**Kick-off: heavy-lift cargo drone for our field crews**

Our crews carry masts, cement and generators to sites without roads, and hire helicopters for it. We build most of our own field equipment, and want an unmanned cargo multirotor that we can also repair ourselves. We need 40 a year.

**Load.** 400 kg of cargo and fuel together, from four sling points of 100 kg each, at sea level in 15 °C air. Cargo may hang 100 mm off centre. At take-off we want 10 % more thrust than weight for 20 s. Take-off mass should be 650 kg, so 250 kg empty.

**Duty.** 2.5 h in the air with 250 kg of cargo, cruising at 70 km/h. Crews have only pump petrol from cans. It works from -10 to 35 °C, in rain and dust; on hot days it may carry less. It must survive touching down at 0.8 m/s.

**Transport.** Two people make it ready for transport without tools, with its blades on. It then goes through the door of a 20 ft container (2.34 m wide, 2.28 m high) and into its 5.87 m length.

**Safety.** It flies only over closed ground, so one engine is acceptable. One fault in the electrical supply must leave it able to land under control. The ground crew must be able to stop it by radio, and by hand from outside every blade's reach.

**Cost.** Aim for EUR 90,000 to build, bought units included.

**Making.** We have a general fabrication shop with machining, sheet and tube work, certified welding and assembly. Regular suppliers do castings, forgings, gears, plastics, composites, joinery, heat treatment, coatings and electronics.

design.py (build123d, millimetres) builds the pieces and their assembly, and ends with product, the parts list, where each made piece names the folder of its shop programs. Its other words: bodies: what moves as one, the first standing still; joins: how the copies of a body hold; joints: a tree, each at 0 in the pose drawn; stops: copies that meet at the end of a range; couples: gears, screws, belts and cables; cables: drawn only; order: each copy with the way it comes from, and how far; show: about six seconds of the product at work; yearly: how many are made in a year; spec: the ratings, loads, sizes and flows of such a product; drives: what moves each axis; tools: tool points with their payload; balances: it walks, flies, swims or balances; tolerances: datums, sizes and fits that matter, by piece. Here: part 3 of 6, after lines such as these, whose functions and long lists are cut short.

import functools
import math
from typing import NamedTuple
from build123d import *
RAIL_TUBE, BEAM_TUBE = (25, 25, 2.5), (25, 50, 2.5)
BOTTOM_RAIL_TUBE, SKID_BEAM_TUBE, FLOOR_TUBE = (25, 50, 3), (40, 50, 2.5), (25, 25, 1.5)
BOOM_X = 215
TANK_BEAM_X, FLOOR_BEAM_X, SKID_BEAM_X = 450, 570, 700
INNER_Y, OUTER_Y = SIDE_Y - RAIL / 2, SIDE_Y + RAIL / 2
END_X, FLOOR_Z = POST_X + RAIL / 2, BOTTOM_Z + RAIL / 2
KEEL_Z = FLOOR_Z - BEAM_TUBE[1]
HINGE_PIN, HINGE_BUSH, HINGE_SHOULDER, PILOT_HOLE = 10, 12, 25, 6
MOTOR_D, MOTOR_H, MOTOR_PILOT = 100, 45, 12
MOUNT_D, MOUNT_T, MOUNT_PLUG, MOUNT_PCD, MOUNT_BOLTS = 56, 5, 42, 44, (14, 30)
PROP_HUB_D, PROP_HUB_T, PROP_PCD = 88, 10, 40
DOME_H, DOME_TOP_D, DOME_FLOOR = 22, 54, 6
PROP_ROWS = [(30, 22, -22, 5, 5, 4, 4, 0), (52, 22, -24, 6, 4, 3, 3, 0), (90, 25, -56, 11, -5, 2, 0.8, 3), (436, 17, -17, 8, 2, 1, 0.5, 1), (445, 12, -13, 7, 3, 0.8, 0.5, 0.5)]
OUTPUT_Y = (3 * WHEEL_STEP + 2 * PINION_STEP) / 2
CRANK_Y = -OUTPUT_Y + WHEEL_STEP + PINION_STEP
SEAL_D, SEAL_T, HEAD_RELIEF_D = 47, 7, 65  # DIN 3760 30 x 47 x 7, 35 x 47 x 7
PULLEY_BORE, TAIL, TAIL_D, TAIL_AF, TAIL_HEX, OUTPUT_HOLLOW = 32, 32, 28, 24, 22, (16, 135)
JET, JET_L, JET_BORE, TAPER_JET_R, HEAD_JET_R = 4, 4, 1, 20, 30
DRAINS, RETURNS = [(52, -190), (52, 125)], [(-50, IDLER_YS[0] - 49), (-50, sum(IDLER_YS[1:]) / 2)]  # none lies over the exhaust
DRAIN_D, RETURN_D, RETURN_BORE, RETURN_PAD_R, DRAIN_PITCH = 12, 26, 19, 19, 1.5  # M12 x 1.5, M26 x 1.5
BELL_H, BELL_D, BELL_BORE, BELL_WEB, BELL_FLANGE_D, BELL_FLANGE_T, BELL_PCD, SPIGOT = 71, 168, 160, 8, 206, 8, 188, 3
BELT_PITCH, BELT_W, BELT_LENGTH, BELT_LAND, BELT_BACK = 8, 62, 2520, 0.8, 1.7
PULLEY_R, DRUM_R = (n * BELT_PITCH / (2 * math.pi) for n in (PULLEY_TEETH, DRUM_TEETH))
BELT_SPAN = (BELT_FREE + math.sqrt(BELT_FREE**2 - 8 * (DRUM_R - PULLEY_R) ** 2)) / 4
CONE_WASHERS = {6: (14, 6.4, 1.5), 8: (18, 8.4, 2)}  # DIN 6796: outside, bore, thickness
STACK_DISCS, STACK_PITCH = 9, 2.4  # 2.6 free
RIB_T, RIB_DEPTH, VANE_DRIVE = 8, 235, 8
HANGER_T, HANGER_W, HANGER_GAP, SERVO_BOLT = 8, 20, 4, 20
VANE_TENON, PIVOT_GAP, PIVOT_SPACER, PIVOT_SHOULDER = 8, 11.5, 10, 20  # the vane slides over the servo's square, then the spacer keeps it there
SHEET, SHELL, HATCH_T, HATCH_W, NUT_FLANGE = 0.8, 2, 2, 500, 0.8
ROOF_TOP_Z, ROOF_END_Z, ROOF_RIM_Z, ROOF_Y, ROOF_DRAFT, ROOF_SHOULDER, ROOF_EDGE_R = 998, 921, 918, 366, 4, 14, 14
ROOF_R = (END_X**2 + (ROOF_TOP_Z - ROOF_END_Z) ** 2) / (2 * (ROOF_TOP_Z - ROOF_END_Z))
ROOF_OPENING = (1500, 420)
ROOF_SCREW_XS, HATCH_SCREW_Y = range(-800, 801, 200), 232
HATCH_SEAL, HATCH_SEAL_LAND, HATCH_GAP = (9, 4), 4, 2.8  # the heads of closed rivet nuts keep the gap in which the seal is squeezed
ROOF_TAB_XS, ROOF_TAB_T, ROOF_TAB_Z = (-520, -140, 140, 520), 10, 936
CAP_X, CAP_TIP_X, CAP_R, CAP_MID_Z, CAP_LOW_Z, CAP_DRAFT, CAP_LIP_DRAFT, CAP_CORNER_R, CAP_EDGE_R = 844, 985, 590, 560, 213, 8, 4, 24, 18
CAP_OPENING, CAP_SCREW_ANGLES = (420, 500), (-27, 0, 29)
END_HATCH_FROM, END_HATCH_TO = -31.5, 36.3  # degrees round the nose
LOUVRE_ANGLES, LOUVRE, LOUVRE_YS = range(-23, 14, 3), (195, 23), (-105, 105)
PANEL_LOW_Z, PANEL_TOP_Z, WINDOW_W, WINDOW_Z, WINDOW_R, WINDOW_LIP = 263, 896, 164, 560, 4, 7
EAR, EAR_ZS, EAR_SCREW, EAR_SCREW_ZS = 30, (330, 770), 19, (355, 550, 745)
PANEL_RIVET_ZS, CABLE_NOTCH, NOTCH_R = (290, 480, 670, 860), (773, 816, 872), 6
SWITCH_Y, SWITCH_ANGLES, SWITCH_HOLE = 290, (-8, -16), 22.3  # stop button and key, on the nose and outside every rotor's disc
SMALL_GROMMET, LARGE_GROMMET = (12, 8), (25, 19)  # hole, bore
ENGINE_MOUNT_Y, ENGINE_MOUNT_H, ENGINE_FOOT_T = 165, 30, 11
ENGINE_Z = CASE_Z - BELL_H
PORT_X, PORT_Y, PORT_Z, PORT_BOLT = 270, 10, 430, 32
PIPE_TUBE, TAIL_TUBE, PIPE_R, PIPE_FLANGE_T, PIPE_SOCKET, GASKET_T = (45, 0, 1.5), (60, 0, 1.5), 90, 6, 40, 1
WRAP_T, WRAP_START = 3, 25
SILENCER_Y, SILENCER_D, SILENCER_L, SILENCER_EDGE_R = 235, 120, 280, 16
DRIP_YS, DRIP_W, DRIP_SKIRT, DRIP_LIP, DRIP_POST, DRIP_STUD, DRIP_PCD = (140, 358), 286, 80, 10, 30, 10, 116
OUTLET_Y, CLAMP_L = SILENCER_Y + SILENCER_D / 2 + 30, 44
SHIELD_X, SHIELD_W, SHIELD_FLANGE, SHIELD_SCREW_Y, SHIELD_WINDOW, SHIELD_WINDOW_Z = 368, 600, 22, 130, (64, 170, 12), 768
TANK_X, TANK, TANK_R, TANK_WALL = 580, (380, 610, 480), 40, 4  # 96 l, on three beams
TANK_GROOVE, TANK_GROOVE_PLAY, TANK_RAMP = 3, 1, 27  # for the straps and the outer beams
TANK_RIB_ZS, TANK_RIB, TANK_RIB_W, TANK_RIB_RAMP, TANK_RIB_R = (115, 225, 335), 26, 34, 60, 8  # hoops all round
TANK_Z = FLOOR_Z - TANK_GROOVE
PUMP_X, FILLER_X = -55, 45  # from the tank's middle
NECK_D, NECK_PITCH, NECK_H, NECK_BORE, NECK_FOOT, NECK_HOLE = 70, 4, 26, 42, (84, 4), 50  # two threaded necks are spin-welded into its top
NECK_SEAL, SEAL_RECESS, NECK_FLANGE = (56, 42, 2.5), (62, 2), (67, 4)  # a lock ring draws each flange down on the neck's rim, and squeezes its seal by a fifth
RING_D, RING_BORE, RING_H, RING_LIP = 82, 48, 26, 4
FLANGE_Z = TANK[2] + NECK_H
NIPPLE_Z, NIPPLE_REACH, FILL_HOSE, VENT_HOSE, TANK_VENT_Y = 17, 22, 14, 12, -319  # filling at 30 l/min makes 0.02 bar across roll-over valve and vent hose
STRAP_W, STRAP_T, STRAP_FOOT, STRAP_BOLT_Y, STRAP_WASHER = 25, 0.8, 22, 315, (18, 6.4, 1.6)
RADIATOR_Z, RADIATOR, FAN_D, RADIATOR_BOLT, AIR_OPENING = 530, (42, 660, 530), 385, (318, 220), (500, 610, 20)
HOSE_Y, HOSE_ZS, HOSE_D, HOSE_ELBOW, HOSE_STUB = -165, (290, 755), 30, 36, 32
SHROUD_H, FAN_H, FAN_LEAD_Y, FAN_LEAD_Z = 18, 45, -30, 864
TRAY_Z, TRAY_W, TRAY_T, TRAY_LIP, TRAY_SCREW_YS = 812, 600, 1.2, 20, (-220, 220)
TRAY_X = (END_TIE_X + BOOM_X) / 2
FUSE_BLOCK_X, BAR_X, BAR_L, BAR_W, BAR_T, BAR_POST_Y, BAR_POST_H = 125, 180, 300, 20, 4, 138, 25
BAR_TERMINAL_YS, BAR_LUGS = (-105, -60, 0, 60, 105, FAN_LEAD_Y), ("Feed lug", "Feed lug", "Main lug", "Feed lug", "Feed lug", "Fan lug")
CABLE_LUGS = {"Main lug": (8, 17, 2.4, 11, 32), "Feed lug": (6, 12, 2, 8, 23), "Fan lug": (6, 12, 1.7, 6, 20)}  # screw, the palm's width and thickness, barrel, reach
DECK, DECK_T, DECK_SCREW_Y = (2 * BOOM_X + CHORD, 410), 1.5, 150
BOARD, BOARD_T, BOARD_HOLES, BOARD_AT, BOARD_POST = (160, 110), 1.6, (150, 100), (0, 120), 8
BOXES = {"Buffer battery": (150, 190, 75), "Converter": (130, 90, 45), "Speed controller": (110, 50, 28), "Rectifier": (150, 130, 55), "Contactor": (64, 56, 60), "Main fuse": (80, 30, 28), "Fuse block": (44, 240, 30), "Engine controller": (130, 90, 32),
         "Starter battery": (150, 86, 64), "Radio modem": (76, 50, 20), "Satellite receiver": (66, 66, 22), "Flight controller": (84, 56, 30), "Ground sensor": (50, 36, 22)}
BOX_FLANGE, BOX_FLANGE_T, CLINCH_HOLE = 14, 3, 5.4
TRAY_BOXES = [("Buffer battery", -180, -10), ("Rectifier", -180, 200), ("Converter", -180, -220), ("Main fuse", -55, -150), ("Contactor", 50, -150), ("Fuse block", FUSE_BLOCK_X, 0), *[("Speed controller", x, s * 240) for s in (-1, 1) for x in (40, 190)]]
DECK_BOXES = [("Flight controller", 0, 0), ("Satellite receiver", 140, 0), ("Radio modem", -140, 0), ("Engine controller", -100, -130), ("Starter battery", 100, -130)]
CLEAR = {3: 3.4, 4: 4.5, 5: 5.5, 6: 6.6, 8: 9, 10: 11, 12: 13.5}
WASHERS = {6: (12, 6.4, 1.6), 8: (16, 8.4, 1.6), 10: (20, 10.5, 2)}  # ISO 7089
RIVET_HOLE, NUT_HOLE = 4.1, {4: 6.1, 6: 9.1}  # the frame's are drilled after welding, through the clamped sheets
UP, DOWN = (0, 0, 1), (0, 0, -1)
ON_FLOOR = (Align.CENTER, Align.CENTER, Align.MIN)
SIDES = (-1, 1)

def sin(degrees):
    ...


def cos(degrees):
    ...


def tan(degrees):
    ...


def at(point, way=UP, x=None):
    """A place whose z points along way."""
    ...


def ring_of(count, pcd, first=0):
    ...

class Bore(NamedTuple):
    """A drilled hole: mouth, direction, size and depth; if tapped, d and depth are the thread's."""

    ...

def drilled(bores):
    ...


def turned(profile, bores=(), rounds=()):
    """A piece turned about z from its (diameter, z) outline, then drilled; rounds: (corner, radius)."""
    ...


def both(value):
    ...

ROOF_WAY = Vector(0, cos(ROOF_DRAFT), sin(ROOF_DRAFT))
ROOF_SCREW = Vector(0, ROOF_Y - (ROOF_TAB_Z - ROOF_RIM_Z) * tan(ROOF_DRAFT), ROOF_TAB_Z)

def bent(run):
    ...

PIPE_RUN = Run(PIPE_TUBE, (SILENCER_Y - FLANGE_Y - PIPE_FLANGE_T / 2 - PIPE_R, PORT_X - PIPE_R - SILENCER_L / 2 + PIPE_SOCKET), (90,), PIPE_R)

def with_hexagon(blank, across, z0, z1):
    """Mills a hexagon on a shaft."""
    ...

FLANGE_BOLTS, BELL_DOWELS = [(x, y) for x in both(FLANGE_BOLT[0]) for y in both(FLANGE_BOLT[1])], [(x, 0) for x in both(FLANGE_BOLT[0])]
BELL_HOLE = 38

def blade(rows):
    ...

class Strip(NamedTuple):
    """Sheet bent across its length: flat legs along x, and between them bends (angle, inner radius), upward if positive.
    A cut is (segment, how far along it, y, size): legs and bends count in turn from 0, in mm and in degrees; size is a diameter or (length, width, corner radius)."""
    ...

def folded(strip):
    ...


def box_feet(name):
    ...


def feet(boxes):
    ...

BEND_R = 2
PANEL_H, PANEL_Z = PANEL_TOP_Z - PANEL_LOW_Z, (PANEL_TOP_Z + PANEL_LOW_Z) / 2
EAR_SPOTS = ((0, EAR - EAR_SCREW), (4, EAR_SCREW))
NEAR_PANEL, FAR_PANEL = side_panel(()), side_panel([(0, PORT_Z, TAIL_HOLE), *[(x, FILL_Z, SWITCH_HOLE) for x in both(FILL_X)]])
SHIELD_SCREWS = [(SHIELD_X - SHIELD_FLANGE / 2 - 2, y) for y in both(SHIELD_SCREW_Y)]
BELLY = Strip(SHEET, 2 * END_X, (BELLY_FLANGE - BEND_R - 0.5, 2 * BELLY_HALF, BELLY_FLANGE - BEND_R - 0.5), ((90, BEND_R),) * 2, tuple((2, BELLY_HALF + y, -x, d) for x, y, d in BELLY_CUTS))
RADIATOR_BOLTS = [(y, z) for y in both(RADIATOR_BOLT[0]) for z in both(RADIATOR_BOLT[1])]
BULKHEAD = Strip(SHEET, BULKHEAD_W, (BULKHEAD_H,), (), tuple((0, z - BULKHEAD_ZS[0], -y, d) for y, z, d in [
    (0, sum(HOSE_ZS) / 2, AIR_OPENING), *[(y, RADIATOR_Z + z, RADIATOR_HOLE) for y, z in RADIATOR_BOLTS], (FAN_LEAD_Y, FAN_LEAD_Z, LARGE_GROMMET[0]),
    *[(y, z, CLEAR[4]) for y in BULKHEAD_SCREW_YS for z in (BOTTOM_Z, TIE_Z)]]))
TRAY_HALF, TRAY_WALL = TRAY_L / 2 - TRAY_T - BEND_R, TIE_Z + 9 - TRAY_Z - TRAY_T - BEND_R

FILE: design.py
BAR_POSTS, TRAY_SHIELD_SCREWS = [(BAR_X, y) for y in both(BAR_POST_Y)], [(x - TRAY_X, y) for x, y in SHIELD_SCREWS]
TRAY = Strip(TRAY_T, TRAY_W, (TRAY_WALL, 2 * TRAY_HALF, TRAY_WALL), ((90, BEND_R),) * 2, (
    *[(2, TRAY_HALF + x, y, d) for spots, d in ((feet(TRAY_BOXES), CLINCH_HOLE), (BAR_POSTS + TRAY_SHIELD_SCREWS, CLEAR[4])) for x, y in spots],
    (4, FAN_LEAD_Z - TRAY_Z - TRAY_T - BEND_R, FAN_LEAD_Y, LARGE_GROMMET[0]),
    *[(*wall, y, CLEAR[4]) for wall in ((0, 9), (4, TRAY_WALL - 9)) for y in TRAY_SCREW_YS], *[(0, 55, y, (50, 150, 12)) for y in (-190, 0, 190)]))
SHIELD_Z, SHIELD_LEG = KEEL_Z + NUT_FLANGE, SHIELD_FLANGE - SHEET - BEND_R
SHIELD_WEB = TRAY_Z - NUT_FLANGE - SHIELD_Z - 2 * (SHEET + BEND_R)
SHIELD_NUTS = [(segment, amount, y) for x, y in SHIELD_SCREWS for segment, amount in ((0, x + SHIELD_FLANGE - SHIELD_X), (4, SHIELD_X - SHEET - BEND_R - x))]
SHIELD = Strip(SHEET, SHIELD_W, (SHIELD_LEG, SHIELD_WEB, SHIELD_LEG), ((90, BEND_R),) * 2,
               (*[(*spot, NUT_HOLE[4]) for spot in SHIELD_NUTS], *[(2, SHIELD_WINDOW_Z - SHIELD_Z - SHEET - BEND_R, y, SHIELD_WINDOW) for y in (-190, 0, 190)]))
TRAY_LIP_STRIP = Strip(TRAY_T, 2 * TRAY_HALF - 16, (4, TRAY_LIP), ((90, BEND_R),))
DRIP_POSTS, DRIP_START = ring_of(4, DRIP_PCD, 45), DRIP_YS[0] + TRAY_T + BEND_R
DRIP_FLOOR = DRIP_YS[1] - TRAY_T - BEND_R - DRIP_START
DRIP_TRAY = Strip(TRAY_T, DRIP_W, (DRIP_SKIRT, DRIP_FLOOR, DRIP_LIP), ((-90, BEND_R), (90, BEND_R)), tuple((2, OUTPUT_Y + y - DRIP_START, x, CLEAR[6]) for x, y in DRIP_POSTS))
DRIP_LIP_STRIP = Strip(TRAY_T, DRIP_FLOOR - 8, (4, DRIP_LIP), ((90, BEND_R),))

BOARD_SCREWS = [(BOARD_AT[0] + x, BOARD_AT[1] + y) for x in both(BOARD_HOLES[0] / 2) for y in both(BOARD_HOLES[1] / 2)]
DECK_SCREWS = [(x, y) for x in both(BOOM_X) for y in both(DECK_SCREW_Y)]
DECK_PLATE = Strip(DECK_T, DECK[1], (DECK[0],), (), tuple((0, DECK[0] / 2 + x, y, d) for spots, d in ((feet(DECK_BOXES), CLINCH_HOLE), (BOARD_SCREWS, 4.2), (DECK_SCREWS, CLEAR[4])) for x, y in spots))

STRAP_SEAT = 1.5  # on the flange of a rivet nut
STRAP_R, STRAP_TOP_Z = TANK_R - TANK_GROOVE, TANK_Z + TANK[2] - TANK_GROOVE
STRAP_LEG = STRAP_TOP_Z - FLOOR_Z - STRAP_R - STRAP_SEAT - STRAP_T - BEND_R
STRAP_HOLE = STRAP_BOLT_Y - TANK[1] / 2 + TANK_GROOVE - STRAP_T - BEND_R
STRAP = Strip(STRAP_T, STRAP_W, (STRAP_FOOT, STRAP_LEG, TANK[1] - 2 * TANK_R, STRAP_LEG, STRAP_FOOT), ((90, BEND_R), (-90, STRAP_R), (-90, STRAP_R), (90, BEND_R)),
              ((0, STRAP_FOOT - STRAP_HOLE, 0, CLEAR[6]), (8, STRAP_HOLE, 0, CLEAR[6])))

HATCH_EDGE = 3
ROOF_ARC = math.degrees(math.asin((END_X - HATCH_EDGE - 1) / ROOF_R))
ROOF_HATCH_SPOTS = [(1, ROOF_ARC + math.degrees(math.asin(x / ROOF_R)), y) for x in ROOF_SCREW_XS for y in (*both(HATCH_SCREW_Y), *[0] * (abs(x) > ROOF_OPENING[0] / 2))]
ROOF_HATCH = Strip(HATCH_T, HATCH_W, (HATCH_EDGE, HATCH_EDGE), ((-2 * ROOF_ARC, ROOF_R + HATCH_GAP),), tuple((*spot, CLEAR[4]) for spot in ROOF_HATCH_SPOTS))
ROOF_HATCH_PLACE = ROOF_HATCH.laid(1, ROOF_ARC, Pos(0, 0, ROOF_TOP_Z + HATCH_GAP))

END_HATCH_SPOTS = [(1, angle - END_HATCH_FROM, y) for angle in CAP_SCREW_ANGLES for y in both(HATCH_SCREW_Y)]
END_HATCH = Strip(HATCH_T, HATCH_W, (HATCH_EDGE, 4.2, 9), ((END_HATCH_FROM - END_HATCH_TO, CAP_R + NUT_FLANGE), (END_HATCH_TO + CAP_LIP_DRAFT - 90, CAP_EDGE_R + NUT_FLANGE)),
                  (*[(*spot, CLEAR[4]) for spot in END_HATCH_SPOTS], *[(1, angle - END_HATCH_FROM, y, (LOUVRE[1], LOUVRE[0], 6)) for angle in LOUVRE_ANGLES for y in LOUVRE_YS]))
END_HATCH_PLACE = END_HATCH.laid(1, -END_HATCH_FROM, at((CAP_TIP_X + NUT_FLANGE, 0, CAP_MID_Z), (1, 0, 0), UP))


def panel_place(sy):
    return NEAR_PANEL.laid(2, CAP_X, at((0, sy * INNER_Y, PANEL_Z), (0, -sy, 0), (sy, 0, 0)))


def make_near_panel():
    return folded(NEAR_PANEL)


def make_far_panel():
    return folded(FAR_PANEL)


def make_belly_pan():
    return folded(BELLY)


def make_bulkhead():
    return folded(BULKHEAD)


def make_heat_shield():
    """Stands between engine and tank, from belly to tray."""
    return folded(SHIELD)


def lipped(strip, lip):
    """A strip with a lip along each edge of its second leg."""
    with BuildPart() as tray:
        add(folded(strip))
        for s in SIDES:
            add(strip.along(2, strip.legs[1] / 2) * Rot(0, 0, 90 * s) * Pos(strip.width / 2, 0, 0) * folded(lip))
    return tray.part


def make_power_tray():
    return lipped(TRAY, TRAY_LIP_STRIP)


def make_drip_tray():
    """A bright roof over the silencer: it shades generator, gearbox and oil hose, and leads a leak down its skirt, clear of the exhaust."""
    return lipped(DRIP_TRAY, DRIP_LIP_STRIP)


def make_avionics_deck():
    return folded(DECK_PLATE)


def make_tank_strap():
    return folded(STRAP)


def make_roof_hatch():
    return folded(ROOF_HATCH)


def make_end_hatch():
    return folded(END_HATCH)


# ---------------------------------------------------------------- formed cover and tanks


def bore_at(place, d, depth):
    """A hole into the face on which this place stands."""
    return Bore(tuple(place.position), tuple(-place.z_axis.direction), d, depth)


def roof_body(inset, below=40):
    """The roof's form, an arch with bevelled shoulders between drafted sides, with z = 0 at its rim."""
    half = lambda z: ROOF_Y - inset / cos(ROOF_DRAFT) - z * tan(ROOF_DRAFT)
    with BuildPart() as body:
        with BuildSketch(Plane.YZ):
            Polygon((-half(-below), -below), (half(-below), -below), (half(100), 100), (-half(100), 100), align=None)
        extrude(amount=END_X + 20, both=True)
        with Locations((0, 0, ROOF_TOP_Z - ROOF_RIM_Z - ROOF_R)):
            Cylinder(ROOF_R - inset, 3 * ROOF_Y, rotation=(90, 0, 0), mode=Mode.INTERSECT)
        creases = lambda: [e for e in body.edges() if e.length > END_X and e.center().Z > 0]
        chamfer(creases(), ROOF_SHOULDER - inset * (1 - tan(22.5)))
        fillet(creases(), ROOF_EDGE_R - inset)
    return body.part


ROOF_PLACE = Pos(0, 0, ROOF_RIM_Z)
ROOF_NUTS = [ROOF_HATCH_PLACE * ROOF_HATCH.along(segment, amount) * Pos(0, y, -HATCH_GAP) for segment, amount, y in ROOF_HATCH_SPOTS]
ROOF_SCREWS = [at((x, s * ROOF_SCREW.Y, ROOF_SCREW.Z), (0, s * ROOF_WAY.Y, ROOF_WAY.Z)) for s in SIDES for x in ROOF_TAB_XS]
ROOF_BORES = [bore_at(ROOF_PLACE.inverse() * place, d, 2 * SHELL) for places, d in ((ROOF_NUTS, NUT_HOLE[4]), (ROOF_SCREWS, CLEAR[4])) for place in places]
OPENING_R = 30


def make_roof():
    with BuildPart() as roof:
        add(roof_body(0))
        add(roof_body(SHELL, 50), mode=Mode.SUBTRACT)
        Box(2 * END_X, 3 * ROOF_Y, 100, align=ON_FLOOR, mode=Mode.INTERSECT)
        with BuildSketch():
            RectangleRounded(*ROOF_OPENING, OPENING_R)
        extrude(amount=100, mode=Mode.SUBTRACT)
        add(drilled(ROOF_BORES), mode=Mode.SUBTRACT)
    return roof.part


CAP_PLACE = at((CAP_X, 0, CAP_MID_Z), (1, 0, 0), (0, 1, 0))  # x across the aircraft, y up, z out of its end
CAP_DEPTH = CAP_TIP_X - CAP_X
CAP_NUTS = [END_HATCH_PLACE * END_HATCH.along(segment, amount) * Pos(0, y, -NUT_FLANGE) for segment, amount, y in END_HATCH_SPOTS]
EAR_NUTS = [panel_place(s) * NEAR_PANEL.along(*EAR_SPOTS[s > 0]) * Pos(0, z - PANEL_Z, 0) * Rot(180, 0, 0) for s in SIDES for z in EAR_SCREW_ZS]
CAP_SCREWS = [place * Pos(0, 0, NUT_FLANGE + SHELL) for place in EAR_NUTS]
CAP_Y = abs(CAP_SCREWS[0].position.Y) + (CAP_SCREWS[0].position.X - CAP_X) * tan(CAP_DRAFT)
CAP_BORES = [bore_at(CAP_PLACE.inverse() * place, d, 2 * SHELL) for places, d in ((CAP_NUTS, NUT_HOLE[4]), (CAP_SCREWS, CLEAR[4])) for place in places]
SWITCHES = [Pos(CAP_TIP_X - CAP_R, SWITCH_Y, CAP_MID_Z) * Rot(0, 90 - angle, 0) * Pos(0, 0, CAP_R) for angle in SWITCH_ANGLES]
SWITCH_BORES = [bore_at(CAP_PLACE.inverse() * place, SWITCH_HOLE, 2 * SHELL) for place in SWITCHES]


def cap_body(inset, below=40):
    """The end cap's form, a barrel between drafted walls, with z = 0 at its rim."""
    def corners(z):
        half, lip = CAP_Y - inset / cos(CAP_DRAFT) - z * tan(CAP_DRAFT), inset / cos(CAP_LIP_DRAFT) + z * tan(CAP_LIP_DRAFT)
        low, high = CAP_LOW_Z - CAP_MID_Z + lip, ROOF_END_Z - CAP_MID_Z - lip
        return Wire.make_polygon([(-half, low, z), (half, low, z), (half, high, z), (-half, high, z)])

    with BuildPart() as body:
        add(Solid.make_loft([corners(-below), corners(CAP_DEPTH + 10)], ruled=True))
        fillet([e for e in body.edges() if e.bounding_box().size.Z > CAP_DEPTH], CAP_CORNER_R - inset)
        with Locations((0, 0, CAP_DEPTH - CAP_R)):
            Cylinder(CAP_R - inset, 3 * CAP_Y, rotation=(0, 90, 0), mode=Mode.INTERSECT)
        fillet(body.faces().sort_by(Axis.Z)[-1].edges(), CAP_EDGE_R - inset)
    return body.part


@functools.cache
def make_end_cap():
    with BuildPart() as cap:
        add(cap_body(0))
        add(cap_body(SHELL, 50), mode=Mode.SUBTRACT)
        Box(3 * CAP_Y, 3 * CAP_Y, 2 * CAP_DEPTH, align=ON_FLOOR, mode=Mode.INTERSECT)
        with BuildSketch():
            RectangleRounded(*CAP_OPENING, OPENING_R)
        extrude(amount=2 * CAP_DEPTH, mode=Mode.SUBTRACT)
        add(drilled(CAP_BORES), mode=Mode.SUBTRACT)
    return cap.part


def make_switch_cap():
    """An end cap with holes for stop button and key."""
    with BuildPart() as cap:
        add(make_end_cap())
        add(drilled(SWITCH_BORES), mode=Mode.SUBTRACT)
    return cap.part


def tank_groove(x, width, inset):
    """The ring that a groove takes from the tank's side."""
    floor, run = (width + TANK_GROOVE_PLAY) / 2 + inset * tan(TANK_RAMP / 2), TANK_GROOVE / tan(TANK_RAMP)
    with BuildPart() as ring:
        with Locations((x, 0, TANK[2] / 2)):
            Box(2 * (floor + run), 2 * TANK[1], 2 * TANK[2])
        for along, depth in ((-floor - run, inset), (-floor, inset + TANK_GROOVE), (floor, inset + TANK_GROOVE), (floor + run, inset)):
            with BuildSketch(Plane.YZ.offset(x + along)), Locations((0, TANK[2] / 2)):
                RectangleRounded(TANK[1] - 2 * depth, TANK[2] - 2 * depth, TANK_R - depth)
        loft(ruled=True, mode=Mode.SUBTRACT)
    return ring.part


def tank_section(width, inset):
    """An upright cut through the tank and its hoop ribs."""
    with BuildSketch() as section:
        with Locations((0, TANK[2] / 2)):
            RectangleRounded(width, TANK[2], TANK_R)
        for s in SIDES:
            with Locations(*[(s * width / 2, z) for z in TANK_RIB_ZS]):
                Trapezoid(TANK_RIB_W + 2 * TANK_RIB / tan(TANK_RIB_RAMP), TANK_RIB, TANK_RIB_RAMP, rotation=90 * s, align=(Align.CENTER, Align.MIN), mode=Mode.SUBTRACT)
        fillet(section.vertices().filter_by_position(Axis.Y, TANK_R + 1, TANK[2] - TANK_R - 1), TANK_RIB_R)
        if inset:
            offset(amount=-inset)
    return section.sketch


def tank_body(inset):
    x, y = (size / 2 - TANK_R for size in TANK[:2])
    grooves = [tank_groove(beam - TANK_X, stock[0], inset) for beam, stock in ((TANK_BEAM_X, RAIL_TUBE), (SKID_BEAM_X, SKID_BEAM_TUBE))]
    across, along, round_end = (tank_section(width, inset) for width in (*TANK[:2], 3 * TANK_R))
    flank = Pos(-TANK_R / 2, 0) * split(round_end, Plane.YZ.offset(TANK_R / 2))
    with BuildPart() as body:
        extrude(Plane.XZ * across, y, both=True)
        extrude(Plane.YZ * along, x, both=True)
        for k, corner in enumerate(((x, y, 0), (-x, y, 0), (-x, -y, 0), (x, -y, 0))):
            revolve(Location(corner, 90 * k) * (Plane.XZ * flank), Axis(corner, UP), 90)
        add(grooves, mode=Mode.SUBTRACT)
    return body.part


TANK_BORES = [Bore((x, 0, TANK[2]), DOWN, NECK_HOLE, 2 * TANK_WALL) for x in (PUMP_X, FILLER_X)]


def make_fuel_tank():
    with BuildPart() as tank:
        add(tank_body(0))
        add(tank_body(TANK_WALL), mode=Mode.SUBTRACT)
        add(drilled(TANK_BORES), mode=Mode.SUBTRACT)
    return tank.part


BAR_BORES = [*[Bore((0, y, BAR_T), DOWN, CLEAR[CABLE_LUGS[name][0]], BAR_T) for y, name in zip(BAR_TERMINAL_YS, BAR_LUGS)], *[Bore((0, y, BAR_T), DOWN, CLEAR[4], BAR_T) for y in both(BAR_POST_Y)]]


def make_bus_bar():
    with BuildPart() as bar:
        Box(BAR_W, BAR_L, BAR_T, align=ON_FLOOR)
        add(drilled(BAR_BORES), mode=Mode.SUBTRACT)
    return bar.part


def make_control_board():
    with BuildPart() as board:
        Box(*BOARD, BOARD_T, align=ON_FLOOR)
        with GridLocations(*BOARD_HOLES, 2, 2):
            Hole(1.6)
    return board.part


# ---------------------------------------------------------------- bought units

HANGING = (Align.CENTER, Align.CENTER, Align.MAX)
ENGINE_FOOT_Z = FLOOR_Z + ENGINE_MOUNT_H
ENGINE_FEET = [(x, y) for x in both(BOOM_X) for y in both(ENGINE_MOUNT_Y)]
ENGINE_BORES = [*[Bore((x, y, 0), DOWN, 8, 18, tap=True) for x, y in ring_of(6, BELL_PCD)],
                *[Bore((x, PORT_Y - CRANK_Y, PORT_Z - ENGINE_Z + z), (0, -1, 0), 8, 18, tap=True) for x in both(PORT_X) for z in both(PORT_BOLT)]]
CRANK_D, CRANK_L, CRANK_NOSE, CRANK_AF = 50, 280, 34, 36
WATER_PUMP, OIL_STUB_Z = Vector(0, -262, 290), 545
CRANKCASE, VEE_AT = (250, 226, 40), Vector(70, -15)  # the banks stand on the crank, beside the output shaft
BANK_WAYS, HEAD_FROM, HEAD_TO, HEAD_W, HEAD_H = {1: Vector(1, 0), -1: Vector(0, -1)}, 155, 245, 144, 240  # by the exhaust pipe that each feeds
HEADS = {s: VEE_AT + way * (HEAD_FROM + HEAD_TO) / 2 for s, way in BANK_WAYS.items()}
OUTLET_WAYS, OUTLET_RISE, FUEL_XS = {1: Vector(0, -1), -1: Vector(-1, 0)}, 95, {1: PORT_X, -1: -145}
MANIFOLD_D, AIR_BOX, AIR_BOX_AT = 50, (110, 120, 30), Vector(285, -232)


def make_engine():
    """A superbike's 90 degree V4 with its own gearbox, which stays in top gear. Its shafts stand upright, and its oil lies in a dry sump's tank.
    z = 0 is the face round its output shaft."""
    pad, port = PORT_Y - CRANK_Y, PORT_Z - ENGINE_Z
    with BuildPart() as engine:
        for top, height, size in ((-10, 300, CRANKCASE), (-310, 60, (290, 200, 30))):  # crankcase with gearbox, oil tank
            with BuildSketch(Plane.XY.offset(top)):
                RectangleRounded(*size)
            extrude(amount=-height)
        Cylinder(BELL_FLANGE_D / 2 + 2, 10, align=HANGING)
        Cylinder(BELL_BORE / 2 - 0.05, SPIGOT, align=ON_FLOOR)
        crank = VEE_AT + Vector(0, 0, port)
        with Locations(crank):
            Cylinder(80, HEAD_H + 10)
        for s, way in BANK_WAYS.items():
            for start, end, size in ((0, HEAD_FROM, (220, 110, 50)), (HEAD_FROM, HEAD_TO, (HEAD_H, HEAD_W, 16)), (HEAD_TO, HEAD_TO + 28, (210, 110, 30))):  # cylinders, head, cam cover
                with BuildSketch(Plane(crank, UP, way).offset(start)):
                    RectangleRounded(*size)
                extrude(amount=end - start)
            with Locations(*[at(HEADS[s] + Vector(0, 0, port + z), BANK_WAYS[-s]) for z in both(50)]):
                Cylinder(22, 190, align=ON_FLOOR)  # throttle bodies
            with Locations((s * PORT_X, pad - 15, port)):
                Box(60, 30, 90)  # exhaust outlet
        with BuildSketch(Plane.XY.offset(port)):
            with Locations(AIR_BOX_AT):
                RectangleRounded(*AIR_BOX)
        extrude(amount=76, both=True)
        with BuildLine(Plane.XY.offset(port)) as run:  # the near bank's lagged manifold
            FilletPolyline((VEE_AT.X, HEADS[-1].Y), (-60, HEADS[-1].Y), (-PORT_X, -20), (-PORT_X, pad - 20), radius=60)
        with BuildSketch(Plane(run.line @ 0, z_dir=run.line % 0)):
            Circle(MANIFOLD_D / 2)
        sweep(path=run.line)
        with Locations((FUEL_XS[-1], 0, port + HEAD_H / 2)):
            Cylinder(25, 80, align=HANGING)  # fuel filter
        with Locations((70, 135, -95)):
            Cylinder(36, 140)  # starter
        with Locations(WATER_PUMP - Vector(0, CRANK_Y, ENGINE_Z)):
            Cylinder(40, 62, rotation=(90, 0, 0))
        for x, y in RETURNS:  # elbows for the gear oil
            with Locations((x, y - CRANK_Y, OIL_STUB_Z - ENGINE_Z)):
                Cylinder(17, 50, align=HANGING)
            with Locations(at((x, y - CRANK_Y, OIL_STUB_Z - ENGINE_Z - 33), (0, CRANK_Y - y, 0))):
                Cylinder(15, 50, align=ON_FLOOR)
        with BuildSketch(Plane.XY.offset(ENGINE_FOOT_Z - ENGINE_Z)):
            for x, y in ENGINE_FEET:
                SlotCenterPoint((0.7 * x, 0.7 * y), (x, y), 44)
            with Locations(*ENGINE_FEET):
                Circle(CLEAR[8] / 2, mode=Mode.SUBTRACT)
        extrude(amount=ENGINE_FOOT_T)
        with Locations((0, 0, SPIGOT)):
            Cylinder(CRANK_D / 2 + 0.05, SPIGOT + 20, align=HANGING, mode=Mode.SUBTRACT)
        with Locations((0, 0, -20)):
            Cylinder(CRANK_D / 2 + 15.1, CRANK_L, align=HANGING, mode=Mode.SUBTRACT)
        add(drilled([*ENGINE_BORES, *[Bore((x, pad, port), (0, -1, 0), PIPE_TUBE[0] - 2 * PIPE_TUBE[2], 30) for x in both(PORT_X)]]), mode=Mode.SUBTRACT)
    return engine.part


def make_crankshaft():
    """Crank, gears and output shaft of the engine, drawn as one on the output shaft's axis"""
    blank = turned([(0, -19.9 - CRANK_L), (CRANK_D + 30, -19.9 - CRANK_L), (CRANK_D + 30, -20.1), (CRANK_D, -20.1), (CRANK_D, CRANK_NOSE), (0, CRANK_NOSE)])
    return with_hexagon(blank, CRANK_AF, SPIGOT + 2, CRANK_NOSE)


def hex_socket(blank, across, z0, z1):
    with BuildPart() as hub:
        add(blank)
        with BuildSketch(Plane.XY.offset(z0)) as socket:
            RegularPolygon(across / 2 + 0.03, 6, major_radius=False)
        extrude(socket.sketch, z1 - z0, mode=Mode.SUBTRACT)
    return hub.part


def make_clutch_hub():
    return hex_socket(turned([(0, SPIGOT + 2), (140, SPIGOT + 2), (140, 38), (0, 38)]), CRANK_AF, SPIGOT + 2, CRANK_NOSE + 1)


def make_clutch_drum():
    top = BELL_H - TAIL + TAIL_HEX - 1
    return hex_socket(turned([(140, 7), (150, 7), (150, 44), (50, 44), (50, top), (0, top), (0, 38), (140, 38)]), TAIL_AF, BELL_H - TAIL - 0.5, top)


GENERATOR_D, GENERATOR_H = 136, 88
GENERATOR_BORES = [Bore((x, y, 0), DOWN, CLEAR[6], GENERATOR_H) for x, y in FLANGE_BOLTS]
GENERATOR_FOOT_BORES = [Bore((x, y, -GENERATOR_H), UP, 6, DRIP_STUD + 2, tap=True) for x, y in DRIP_POSTS]


def make_generator_stator():
    return turned([(0, -GENERATOR_H), (GENERATOR_D - 2, -GENERATOR_H), (GENERATOR_D, 1 - GENERATOR_H), (GENERATOR_D, 0), (SEAL_D - 0.04, 0), (SEAL_D - 0.04, SPIGOT), (BELL_HOLE, SPIGOT), (BELL_HOLE, TAIL_HEX - TAIL - 0.9),
                   (88.2, TAIL_HEX - TAIL - 0.9), (88.2, 7.9 - GENERATOR_H), (0, 7.9 - GENERATOR_H)], GENERATOR_BORES + GENERATOR_FOOT_BORES)


def make_generator_rotor():
    return hex_socket(turned([(0, 8 - GENERATOR_H), (88, 8 - GENERATOR_H), (88, TAIL_HEX - TAIL - 1), (0, TAIL_HEX - TAIL - 1)]), TAIL_AF, -TAIL - 1, TAIL_HEX - TAIL - 1)


def make_silencer():
    """One pipe is welded in. The other slides in its socket, which takes up the 6 mm that the hot pipes grow."""
    with BuildPart() as silencer:
        Cylinder(SILENCER_D / 2, SILENCER_L, rotation=(0, 90, 0))
        fillet(silencer.edges().filter_by(GeomType.CIRCLE), SILENCER_EDGE_R)
        Cylinder(TAIL_TUBE[0] / 2, OUTLET_Y - SILENCER_Y, rotation=(-90, 0, 0), align=ON_FLOOR)
        Cylinder(SILENCER_D / 2 - 12, SILENCER_L - 2 * PIPE_SOCKET - 2, rotation=(0, 90, 0), mode=Mode.SUBTRACT)
        Cylinder(PIPE_TUBE[0] / 2 + 0.1, SILENCER_L, rotation=(0, 90, 0), mode=Mode.SUBTRACT)
        Cylinder(TAIL_TUBE[0] / 2 - TAIL_TUBE[2], OUTLET_Y - SILENCER_Y, rotation=(-90, 0, 0), align=ON_FLOOR, mode=Mode.SUBTRACT)
    return silencer.part


def make_exhaust_clamp():
    with BuildPart() as clamp:
        Cylinder(TAIL_TUBE[0] / 2 + 1.2, CLAMP_L)
        with Locations((0, TAIL_TUBE[0] / 2 + 6)):
            Box(14, 16, CLAMP_L - 4)  # its two lugs and screws
        Hole(TAIL_TUBE[0] / 2)
    return clamp.part


RADIATOR_BORES = [Bore((z, y, 0), UP, 6, 12, tap=True) for y, z in RADIATOR_BOLTS]


@functools.cache
def make_radiator():
    """x is up; its hose elbows leave toward -z, and their stubs point to +y. The fan draws 1.15 m3/s through a matrix of 620 x 440, 55 kW of heat, and blows it out through the louvres.
    The header tank over the matrix is the circuit's highest point, and has the pressure cap."""
    depth, width, height = RADIATOR
    with BuildPart() as radiator:
        Box(height, width, depth, align=ON_FLOOR)
        for z, size in ((depth, (440, 620)), (depth + SHROUD_H, (410, 430))):
            with BuildSketch(Plane.XY.offset(z)):
                Rectangle(*size)
        loft()
        with Locations(at((height / 2, 100, depth / 2), (1, 0, 0))):
            Cylinder(19, 18, align=ON_FLOOR)  # pressure cap
        with Locations((0, 0, depth)):
            Cylinder(FAN_D / 2, FAN_H, align=ON_FLOOR)
            Cylinder(FAN_D / 2 - 4, FAN_H, align=ON_FLOOR, mode=Mode.SUBTRACT)
            Cylinder(60, FAN_H, align=ON_FLOOR)
            with PolarLocations(120, 7), Locations(Pos(0, 0, 20) * Rot(25, 0, 0)):
                Box(130, 60, 2)
        with BuildSketch(Plane.XY.offset(depth + FAN_H)) as guard:
            for r in range(179, 65, -12):
                Circle(r + 1.5)
                Circle(r - 1.5, mode=Mode.SUBTRACT)
            with PolarLocations(0, 2, 45, 180):
                Rectangle(FAN_D - 4, 5)
        extrude(guard.sketch, -3)
        for z in HOSE_ZS:
            with Locations((z - RADIATOR_Z, -HOSE_Y)):
                Cylinder(HOSE_D / 2, HOSE_ELBOW + HOSE_D / 2, align=HANGING)
            with Locations(at((z - RADIATOR_Z, -HOSE_Y, -HOSE_ELBOW), (0, 1, 0))):
                Cylinder(HOSE_D / 2 - 1, HOSE_STUB, align=ON_FLOOR)
        add(drilled(RADIATOR_BORES), mode=Mode.SUBTRACT)
    return radiator.part

def make_left_radiator():
    with BuildPart() as radiator:
        mirror(make_radiator(), Plane.XZ)
    return radiator.part


def neck_flange(plug):
    """The outline of what closes a neck, from the end of its plug over its flange to its head; z = 0 lies on the seal."""
    d, t = NECK_FLANGE
    return [(NECK_BORE - 2, -plug), (NECK_BORE - 0.5, 1 - plug), (NECK_BORE - 0.5, 0), (d, 0), (d, t), (20, t), (20, NIPPLE_Z + 9), (0, NIPPLE_Z + 9)]


def with_nipples(profile, nipples):
    with BuildPart() as unit:
        add(turned(profile))
        for way, d in nipples:
            with Locations(at((0, 0, NIPPLE_Z), way)):
                Cylinder(d / 2, NIPPLE_REACH, align=ON_FLOOR)
    return unit.part


def make_filler_cap():
    """With the nipple for filling toward +y, and that of its roll-over vent toward -y."""
    return with_nipples([(0, -12), *neck_flange(12)], (((0, 1, 0), FILL_HOSE - 2), ((0, -1, 0), VENT_HOSE - 2)))


def make_fuel_pump():
    """A spring in its stem stands the swirl pot on the tank's floor. The outlet points to -x, the plug to +y."""
    foot = TANK_WALL - FLANGE_Z
    return with_nipples([(0, foot), (38, foot), (38, foot + 130), (14, foot + 135), (14, -12), *neck_flange(12)], (((-1, 0, 0), 8), ((0, 1, 0), 9)))


def make_tank_neck():
    """z = 0 lies on the tank."""
    (foot_d, foot_t), (recess, depth), spigot = NECK_FOOT, SEAL_RECESS, NECK_HOLE - 0.2
    return turned([(NECK_BORE, -TANK_WALL), (spigot - 1, -TANK_WALL), (spigot, 0.5 - TANK_WALL), (spigot, 0), (foot_d, 0), (foot_d, foot_t), (NECK_D, foot_t), (NECK_D, NECK_H - 1), (NECK_D - 2, NECK_H),
                   (recess, NECK_H), (recess, NECK_H - depth), (NECK_BORE, NECK_H - depth)])


def make_lock_ring():
    """z = 0 bears on the flange."""
    foot = RING_LIP - RING_H
    with BuildPart() as ring:
        add(turned([(NECK_D + 1, foot), (RING_D - 4, foot), (RING_D - 4, RING_LIP), (RING_BORE, RING_LIP), (RING_BORE, 0), (NECK_D, 0), (NECK_D, foot + 0.5)]))
        with Locations((0, 0, foot)), PolarLocations(RING_D / 2 - 1.5, 12):
            Box(3, 5, RING_H, align=ON_FLOOR)  # ribs for the spanner
    return ring.part


def make_fuel_coupling():
    return turned([(0, -44), (12, -44), (12, -14), (SWITCH_THREAD, -14), (SWITCH_THREAD, 0), (30, 0), (30, 5), (20, 5), (20, 10), (17, 11), (20, 13), (20, 18), (0, 18)])


def make_exhaust_wrap():
    """Keeps the pipe's heat from the tank; its turns and ties are one sleeve"""
    return bent(PIPE_RUN._replace(stock=(PIPE_TUBE[0] + 2 * WRAP_T, 0, WRAP_T - 0.02), straights=(PIPE_RUN.straights[0] - WRAP_START, PIPE_RUN.straights[1] - PIPE_SOCKET - 8)))


def make_silencer_wrap():
    """It covers the can all round; its turns and ties are one shell"""
    with BuildPart() as wrap:
        for gap, mode in ((WRAP_T, Mode.ADD), (0.02, Mode.SUBTRACT)):
            with BuildSketch() as section:
                RectangleRounded(SILENCER_L + 2 * gap, SILENCER_D + 2 * gap, SILENCER_EDGE_R + gap)
                split(bisect_by=Plane.XZ)
            revolve(section.sketch, Axis.X, mode=mode)
        Cylinder(PIPE_TUBE[0] / 2 + 0.1, 2 * SILENCER_L, rotation=(0, 90, 0), mode=Mode.SUBTRACT)
        Cylinder(TAIL_TUBE[0] / 2 + 0.1, SILENCER_D, rotation=(-90, 0, 0), align=ON_FLOOR, mode=Mode.SUBTRACT)
    return wrap.part


DRIP_POST_BORES = [Bore((0, 0, DRIP_POST), DOWN, 6, 12, tap=True)]


def make_drip_post():
    return with_hexagon(turned([(0, -DRIP_STUD), (6, -DRIP_STUD), (6, 0), (11.4, 0), (11.4, DRIP_POST), (0, DRIP_POST)], DRIP_POST_BORES), 10, 0, DRIP_POST)


OIL_NIPPLE, RETURN_NIPPLE = 26, 36


def make_oil_nipple():
    return with_hexagon(turned([(8, -6), (DRAIN_D, -6), (DRAIN_D, 0), (19, 0), (19, 6), (11, 6), (11, OIL_NIPPLE), (8, OIL_NIPPLE)]), 17, 0, 6)


def make_return_nipple():
    return with_hexagon(turned([(RETURN_BORE, -12), (RETURN_D, -12), (RETURN_D, 0), (35, 0), (35, 8), (22, 8), (22, RETURN_NIPPLE), (RETURN_BORE, RETURN_NIPPLE)]), 32, 0, 8)


def make_oil_jet():
    return with_socket(turned([(JET_BORE, -JET_L), (JET, -JET_L), (JET, 0), (JET_BORE, 0)]), 2, 0, 2)


def grommet(hole, bore):
    """z = 0 is the face of the sheet. The lip on the far side is left off"""
    return turned([(bore, -4), (hole, -4), (hole, 0), (hole + 5, 0), (hole + 5, 2), (bore, 2)])


def sockets(name, side=(), **top):
    """Where the leads leave their plugs: (x, y, lead) on top, or (label, way, height, lead) on a side, about its middle."""
    length, width, height = BOXES[name]
    plugs = {label: (Pos(x, y, height + PLUG_H), d) for label, (x, y, d) in top.items()}
    for label, way, z, d in side:
        for k, y in enumerate(PHASE_YS) if label == "phase" else [("", 0)]:
            plugs[f"{label}{k}"] = at((way[0] * (length / 2 + PLUG_H), way[1] * (width / 2 + PLUG_H) + y, z), way), d
    return {name: plugs}


PLUG_H = 6
MAIN_LEAD, MOTOR_LEAD, FEED_LEAD, HARNESS, LEAD, FAN_LEAD, SIGNAL = 9, 8, 6, 7, 5, 4, 3
PHASE_YS = (-14, 0, 14)
SOCKETS = {
    **sockets("Buffer battery", [("converter", (0, -1, 0), 25, HARNESS)], charge_plus=(-20, 70, MAIN_LEAD), charge_minus=(10, 70, MAIN_LEAD), plus=(10, -70, MAIN_LEAD), minus=(55, 70, MAIN_LEAD)),
    **sockets("Rectifier", [("phase", (-1, 0, 0), 32, MAIN_LEAD)], plus=(-20, -50, MAIN_LEAD), minus=(10, -50, MAIN_LEAD), enable=(60, -50, SIGNAL)),
    **sockets("Converter", [("battery", (0, 1, 0), 25, HARNESS)], output=(-40, 20, HARNESS)),
    **sockets("Main fuse", line=(-20, 0, MAIN_LEAD), load=(20, 0, MAIN_LEAD)),
    **sockets("Fuse block", **{f"way{k}": (0, y, d) for k, (y, d) in enumerate(zip(BAR_TERMINAL_YS, (FEED_LEAD, FEED_LEAD, MAIN_LEAD, FEED_LEAD, FEED_LEAD, FAN_LEAD)))}),
    **sockets("Contactor", line=(2, -14, MAIN_LEAD), load=(2, 14, MAIN_LEAD), coil=(-20, 0, SIGNAL)),
    **sockets("Speed controller", plus=(-42, 0, FEED_LEAD), minus=(-26, 0, FEED_LEAD), signal=(-8, 0, SIGNAL), motor=(20, 0, MOTOR_LEAD)),
    **sockets("Flight controller", board=(0, 10, HARNESS), satellite=(25, 0, SIGNAL), ground=(-25, -15, SIGNAL)),
    **sockets("Satellite receiver", data=(-15, 0, SIGNAL)),
    **sockets("Radio modem", board=(20, 10, LEAD), antenna=(20, -12, SIGNAL)),
    **sockets("Engine controller", [("engine", (0, -1, 0), 16, HARNESS), ("converter", (-1, 0, 0), 10, HARNESS)], battery=(50, -25, HARNESS), board=(50, 25, LEAD), left_pump=(-50, 25, LEAD), right_pump=(15, -30, LEAD),
              left_rectifier=(-30, 25, SIGNAL), right_rectifier=(-10, 25, SIGNAL)),
    **sockets("Starter battery", [("plus", (0, -1, 0), 44, MAIN_LEAD), ("minus", (0, -1, 0), 18, MAIN_LEAD), ("board", (0, 1, 0), 44, LEAD), ("engine_controller", (-1, 0, 0), 56, HARNESS)]),
    **sockets("Ground sensor", [("data", (0, -1, 0), 15, SIGNAL)]),
}


def electric_box(name):
    """A cased unit on its flanges, and its sockets with their keyed plugs."""
    length, width, height = BOXES[name]
    with BuildPart() as unit:
        with BuildSketch():
            RectangleRounded(length, width, 5)
        extrude(amount=height)
        chamfer(unit.edges().group_by(Axis.Z)[-1], 2)
        for place, d in SOCKETS[name].values():
            with Locations(place):
                Cylinder(d / 2 + 2, PLUG_H + 1, align=HANGING)
        with BuildSketch():
            RectangleRounded(length + 2 * BOX_FLANGE, width, 5)
            with Locations(*box_feet(name)):
                Circle(CLEAR[4] / 2, mode=Mode.SUBTRACT)
        extrude(amount=BOX_FLANGE_T)
    return unit.part


def make_rectifier():
    """Its switches and the generator's windings step the voltage up; fins shed its 200 W into the air that the fans draw through the bay."""
    length, _, height = BOXES["Rectifier"]
    with BuildPart() as unit:
        add(electric_box("Rectifier"))
        with Locations((0, 12, height)), GridLocations(0, 8, 1, 12):
            Box(length, 5, 16, align=HANGING, mode=Mode.SUBTRACT)
    return unit.part


ANTENNA_STUD = 10
BAR_POST_BORES = [Bore((0, 0, 0), UP, 4, 8, tap=True), Bore((0, 0, BAR_POST_H), DOWN, 4, 8, tap=True)]
SWITCH_THREAD = 22


def make_antenna():
    return turned([(0, -ANTENNA_STUD), (4, -ANTENNA_STUD), (4, 0), (22, 0), (22, 10), (11, 20), (10, 64), (6, 68), (0, 68)])


def make_bar_insulator():
    return turned([(0, 0), (18, 0), (18, BAR_POST_H), (0, BAR_POST_H)], BAR_POST_BORES)


def cable_lug(name):
    """Its barrel, crimped on the lead, points along x."""
    screw, width, palm, barrel, reach = CABLE_LUGS[name]
    with BuildPart() as piece:
        with BuildSketch():
            Circle(width / 2)
            Rectangle(width / 2 + 6, width, align=(Align.MIN, Align.CENTER))
            Circle(WASHERS[screw][1] / 2, mode=Mode.SUBTRACT)
        extrude(amount=palm)
        with Locations(at((reach, 0, (barrel + palm) / 2), (-1, 0, 0))):
            Cylinder(barrel / 2, reach - width / 2 - 2, align=ON_FLOOR)
    return piece.part


def make_stop_button():
    return turned([(0, -44), (21, -44), (21, -14), (SWITCH_THREAD, -14), (SWITCH_THREAD, 0), (30, 0), (30, 8), (22, 8), (22, 16), (40, 18), (40, 25), (28, 30), (0, 31)])


def make_key_switch():
    with BuildPart() as switch:
        add(turned([(0, -44), (21, -44), (21, -14), (SWITCH_THREAD, -14), (SWITCH_THREAD, 0), (30, 0), (30, 8), (24, 12), (0, 12)]))
        Box(20, 3, 32, align=ON_FLOOR)
    return switch.part


def make_switch_nut():
    return turned([(SWITCH_THREAD, 0), (29, 0), (29, 6), (SWITCH_THREAD, 6)])


def edging(width, foot, r, lip):
    """A rubber edge for a notch in the panel's top, down to this foot; z = 0 is the face on which its lip lies."""
    with BuildPart() as edge:
        for grow, z, height, mode in ((lip, 0, 2, Mode.ADD), (0, 0, -4, Mode.ADD), (-2, -4, 6, Mode.SUBTRACT)):
            with BuildSketch(Plane.XY.offset(z)) as outline:
                RectangleRounded(width + 2 * grow, 2 * (PANEL_TOP_Z - foot + grow), r + grow)
                split(bisect_by=Plane.XZ)
            extrude(outline.sketch, height, dir=UP, mode=mode)
    return edge.part


def make_cable_grommet():
    """For the notch of the motor leads."""
    return edging(CABLE_NOTCH[1] - CABLE_NOTCH[0], CABLE_NOTCH[2], NOTCH_R, 5)


def make_window_edging():
    return edging(WINDOW_W, WINDOW_Z, WINDOW_R, WINDOW_LIP)


def make_hatch_seal():
    """Stuck on the roof, all round its opening, and drawn at its free height. Its three soft lips are one section"""
    width, height = HATCH_SEAL
    with BuildPart() as seal:
        with BuildSketch():
            for out, mode in ((HATCH_SEAL_LAND + width, Mode.ADD), (HATCH_SEAL_LAND, Mode.SUBTRACT)):
                RectangleRounded(*[side + 2 * out for side in ROOF_OPENING], OPENING_R + out, mode=mode)
        extrude(amount=100)
        with Locations((0, 0, ROOF_TOP_Z - ROOF_RIM_Z - ROOF_R)):
            Cylinder(ROOF_R + height, 2 * ROOF_Y, rotation=(90, 0, 0), mode=Mode.INTERSECT)
            Cylinder(ROOF_R, 2 * ROOF_Y, rotation=(90, 0, 0), mode=Mode.SUBTRACT)
    return seal.part


MOTOR_SPLIT, MOTOR_CORE = 8, (72, 30)
STATOR_BORES = [Bore((x, y, MOUNT_T), UP, 4, 10, tap=True) for x, y in ring_of(4, MOUNT_PCD, 45)]
MOTOR_BELL_BORES = [Bore((x, y, MOTOR_H), DOWN, 4, 11, tap=True) for x, y in ring_of(4, PROP_PCD, 45)]
PILOT_END, STUB_END = MOTOR_H + PROP_HUB_T + DOME_FLOOR - 1, MOTOR_H + PROP_HUB_T + DOME_H - 1


def make_motor_stator():
    d, h = MOTOR_CORE
    return turned([(0, MOUNT_T), (MOUNT_D + 0.1, MOUNT_T), (MOUNT_D + 0.1, 0), (MOTOR_D - 4, 0), (MOTOR_D, 2), (MOTOR_D, MOTOR_SPLIT - 0.5), (d, MOTOR_SPLIT - 0.5), (d, h), (MOTOR_PILOT + 0.1, h), (MOTOR_PILOT + 0.1, 10), (0, 10)], STATOR_BORES)


def make_motor_bell():
    d, h = MOTOR_CORE
    return turned([(0, 10.1), (MOTOR_PILOT, 10.1), (MOTOR_PILOT, h + 0.1), (d + 1, h + 0.1), (d + 1, MOTOR_SPLIT), (MOTOR_D, MOTOR_SPLIT), (MOTOR_D, MOTOR_H - 4), (MOTOR_D - 2, MOTOR_H - 1), (MOTOR_D - 7, MOTOR_H),
                   (MOTOR_PILOT, MOTOR_H), (MOTOR_PILOT, PILOT_END), (10, PILOT_END), (10, STUB_END), (0, STUB_END)], MOTOR_BELL_BORES)


@functools.cache
def make_anticlockwise_propeller():
    with BuildPart() as propeller:
        Cylinder(PROP_HUB_D / 2, PROP_HUB_T, align=ON_FLOOR)
        add([blade(PROP_ROWS), blade(PROP_ROWS).rotate(Axis.Z, 180)])
        Hole(MOTOR_PILOT / 2 + 0.05)
        with Locations(*ring_of(4, PROP_PCD, 45)):
            Hole(CLEAR[4] / 2)
    return propeller.part


def make_clockwise_propeller():
    with BuildPart() as propeller:
        mirror(make_anticlockwise_propeller(), Plane.XZ)
    return propeller.part


SERVO = (24, 60, 52)
SERVO_BORES = [Bore((0, y, 0), DOWN, 4, 9, tap=True) for y in both(SERVO_BOLT)]


def make_servo_case():
    with BuildPart() as servo:
        with BuildSketch():
            RectangleRounded(*SERVO[:2], 5)
        extrude(amount=-SERVO[2])
        Cylinder(5.55, 20, align=HANGING, mode=Mode.SUBTRACT)
        add(drilled(SERVO_BORES), mode=Mode.SUBTRACT)
    return servo.part


def make_servo_shaft():
    with BuildPart() as shaft:
        add(turned([(0, -19.9), (11, -19.9), (11, HANGER_T + HANGER_GAP), (0, HANGER_T + HANGER_GAP)]))
        Box(VANE_DRIVE - 0.04, VANE_DRIVE - 0.04, HANGER_T + HANGER_GAP + VANE_TENON, align=ON_FLOOR)
    return shaft.part


def make_belt():
    """Round the drive pulley at the origin and the drum on x; its teeth are left off"""
    lean = math.degrees(math.asin((DRUM_R - PULLEY_R) / BELT_SPAN))
    with BuildPart() as belt:
        for out, mode in ((BELT_BACK, Mode.ADD), (-BELT_LAND, Mode.SUBTRACT)):
            small, large = PULLEY_R + out, DRUM_R + out
            a, b = (-small * sin(lean), small * cos(lean)), (BELT_SPAN - large * sin(lean), large * cos(lean))
            with BuildSketch() as loop:
                with BuildLine():
                    Line(a, b)
                    ThreePointArc(b, (BELT_SPAN + large, 0), (b[0], -b[1]))
                    Line((b[0], -b[1]), (a[0], -a[1]))
                    ThreePointArc((a[0], -a[1]), (-small, 0), a)
                make_face()
            extrude(loop.sketch, BELT_W / 2, both=True, mode=mode)
    return belt.part


# ---------------------------------------------------------------- standard parts


def taper_cup(size):
    return turned([(size.race[0], 0), (size.d - 2, 0), (size.d, 1), (size.d, size.cup), (size.race[1], size.cup)])


def taper_cone(size):
    """With its rollers and cage as one ring."""
    (small, large), bore = size.race, size.bore
    return turned([(bore, 0.5), (bore + 8, 0.5), (small + 0.8, 2), (large - 0.14, size.cup), (large - 3.6, size.cup + 2), (bore + 12, size.cup + 2), (bore + 12, size.t), (bore + 1.6, size.t), (bore, size.t - 0.8)])


def spherical_ring(size):
    _, d, t = size
    return turned([(d - 8, 0), (d - 2, 0), (d, 1), (d, t - 1), (d - 2, t), (d - 8, t), (d - 5, t / 2)])


def spherical_rollers(size):
    """The inner ring with its two rows of rollers and their cage as one ring."""
    bore, d, t = size
    half = [(bore, 0.8), (bore + 1.6, 0), (bore + 9, 0), (bore + 9, 2), (d - 8 + 12 / t - 0.06, 2)]
    return turned([*half, (d - 5.06, t / 2), *[(x, t - z) for x, z in half[::-1]]])


def lip_seal(shaft, bore):
    return turned([(shaft + 2, 0), (bore, 0), (bore, SEAL_T), (bore - 3, SEAL_T), (bore - 3, 1.5), (shaft + 5, 1.5), (shaft + 4, 5.5), (shaft + 1, 5.5), (shaft, 4.5)])


def with_socket(blank, across, top, depth):
    return hex_socket(blank, across, top - depth, top)


def cap_screw(d, length):
    head, key = {3: (5.5, 2.5), 4: (7, 3), 5: (8.5, 4), 6: (10, 5), 8: (13, 6), 10: (16, 8), 12: (18, 10)}[d]
    return with_socket(turned([(0, -length), (0.8 * d, -length), (d, 0.1 * d - length), (d, 0), (head, 0), (head, 0.9 * d), (0.9 * head, d), (0, d)]), key, d, 0.55 * d)


def button_screw(d, length):
    head, key = {4: (7.6, 2.5), 5: (9.5, 3), 6: (10.5, 4), 8: (14, 5), 10: (17.5, 6)}[d]
    return with_socket(turned([(0, -length), (0.8 * d, -length), (d, 0.1 * d - length), (d, 0), (head, 0), (head, 0.08 * d), (0.88 * head, 0.25 * d), (0.68 * head, 0.43 * d), (0.42 * head, 0.55 * d), (0, 0.55 * d)]), key, 0.55 * d, 0.33 * d)


def make_bell_bolt():
    return with_hexagon(turned([(0, -20), (6.8, -20), (8, -19.4), (8, 0), (13, 0), (15, 0.8), (15, 4.5), (13, 5.3), (0, 5.3)]), 13, 0, 5.3)


SUNK_HEAD = 2.24  # ISO 10642, in diameters


def sunk_screw(d, length):
    return with_socket(turned([(0, -length), (0.8 * d, -length), (d, 0.1 * d - length), (d, -0.62 * d), (SUNK_HEAD * d, 0), (0, 0)]), 5, 0, 3.5)


def make_spring_stack():
    """Discs face to face and back to back, as fitted; they are drawn as one piece"""
    outside, bore, thickness = CONE_WASHERS[8]
    cone, top = STACK_PITCH - thickness, STACK_DISCS * STACK_PITCH
    gaps = lambda mouth, tip, first: [corner for k in range(first, STACK_DISCS, 2) for corner in ((mouth, k * STACK_PITCH - cone), (tip, k * STACK_PITCH), (mouth, k * STACK_PITCH + cone))]
    return turned([(bore, cone), (outside - 2, 0), (outside, 0), *gaps(outside, bore + 2, 1), (outside, top - cone), (bore + 2, top), (bore, top), *gaps(bore, outside - 2, 2)[::-1]])


SHOULDER_THREAD = 13


def shoulder_screw(length):
    """ISO 7379, shoulder 10, M8; z = 0 at the shoulder's end."""
    return with_socket(turned([(0, -SHOULDER_THREAD), (7, -SHOULDER_THREAD), (8, 0.5 - SHOULDER_THREAD), (8, 0), (HINGE_PIN - 0.03, 0), (HINGE_PIN - 0.03, length), (16, length), (16, length + 6.3), (14.6, length + 7), (0, length + 7)]), 5, length + 7, 4)
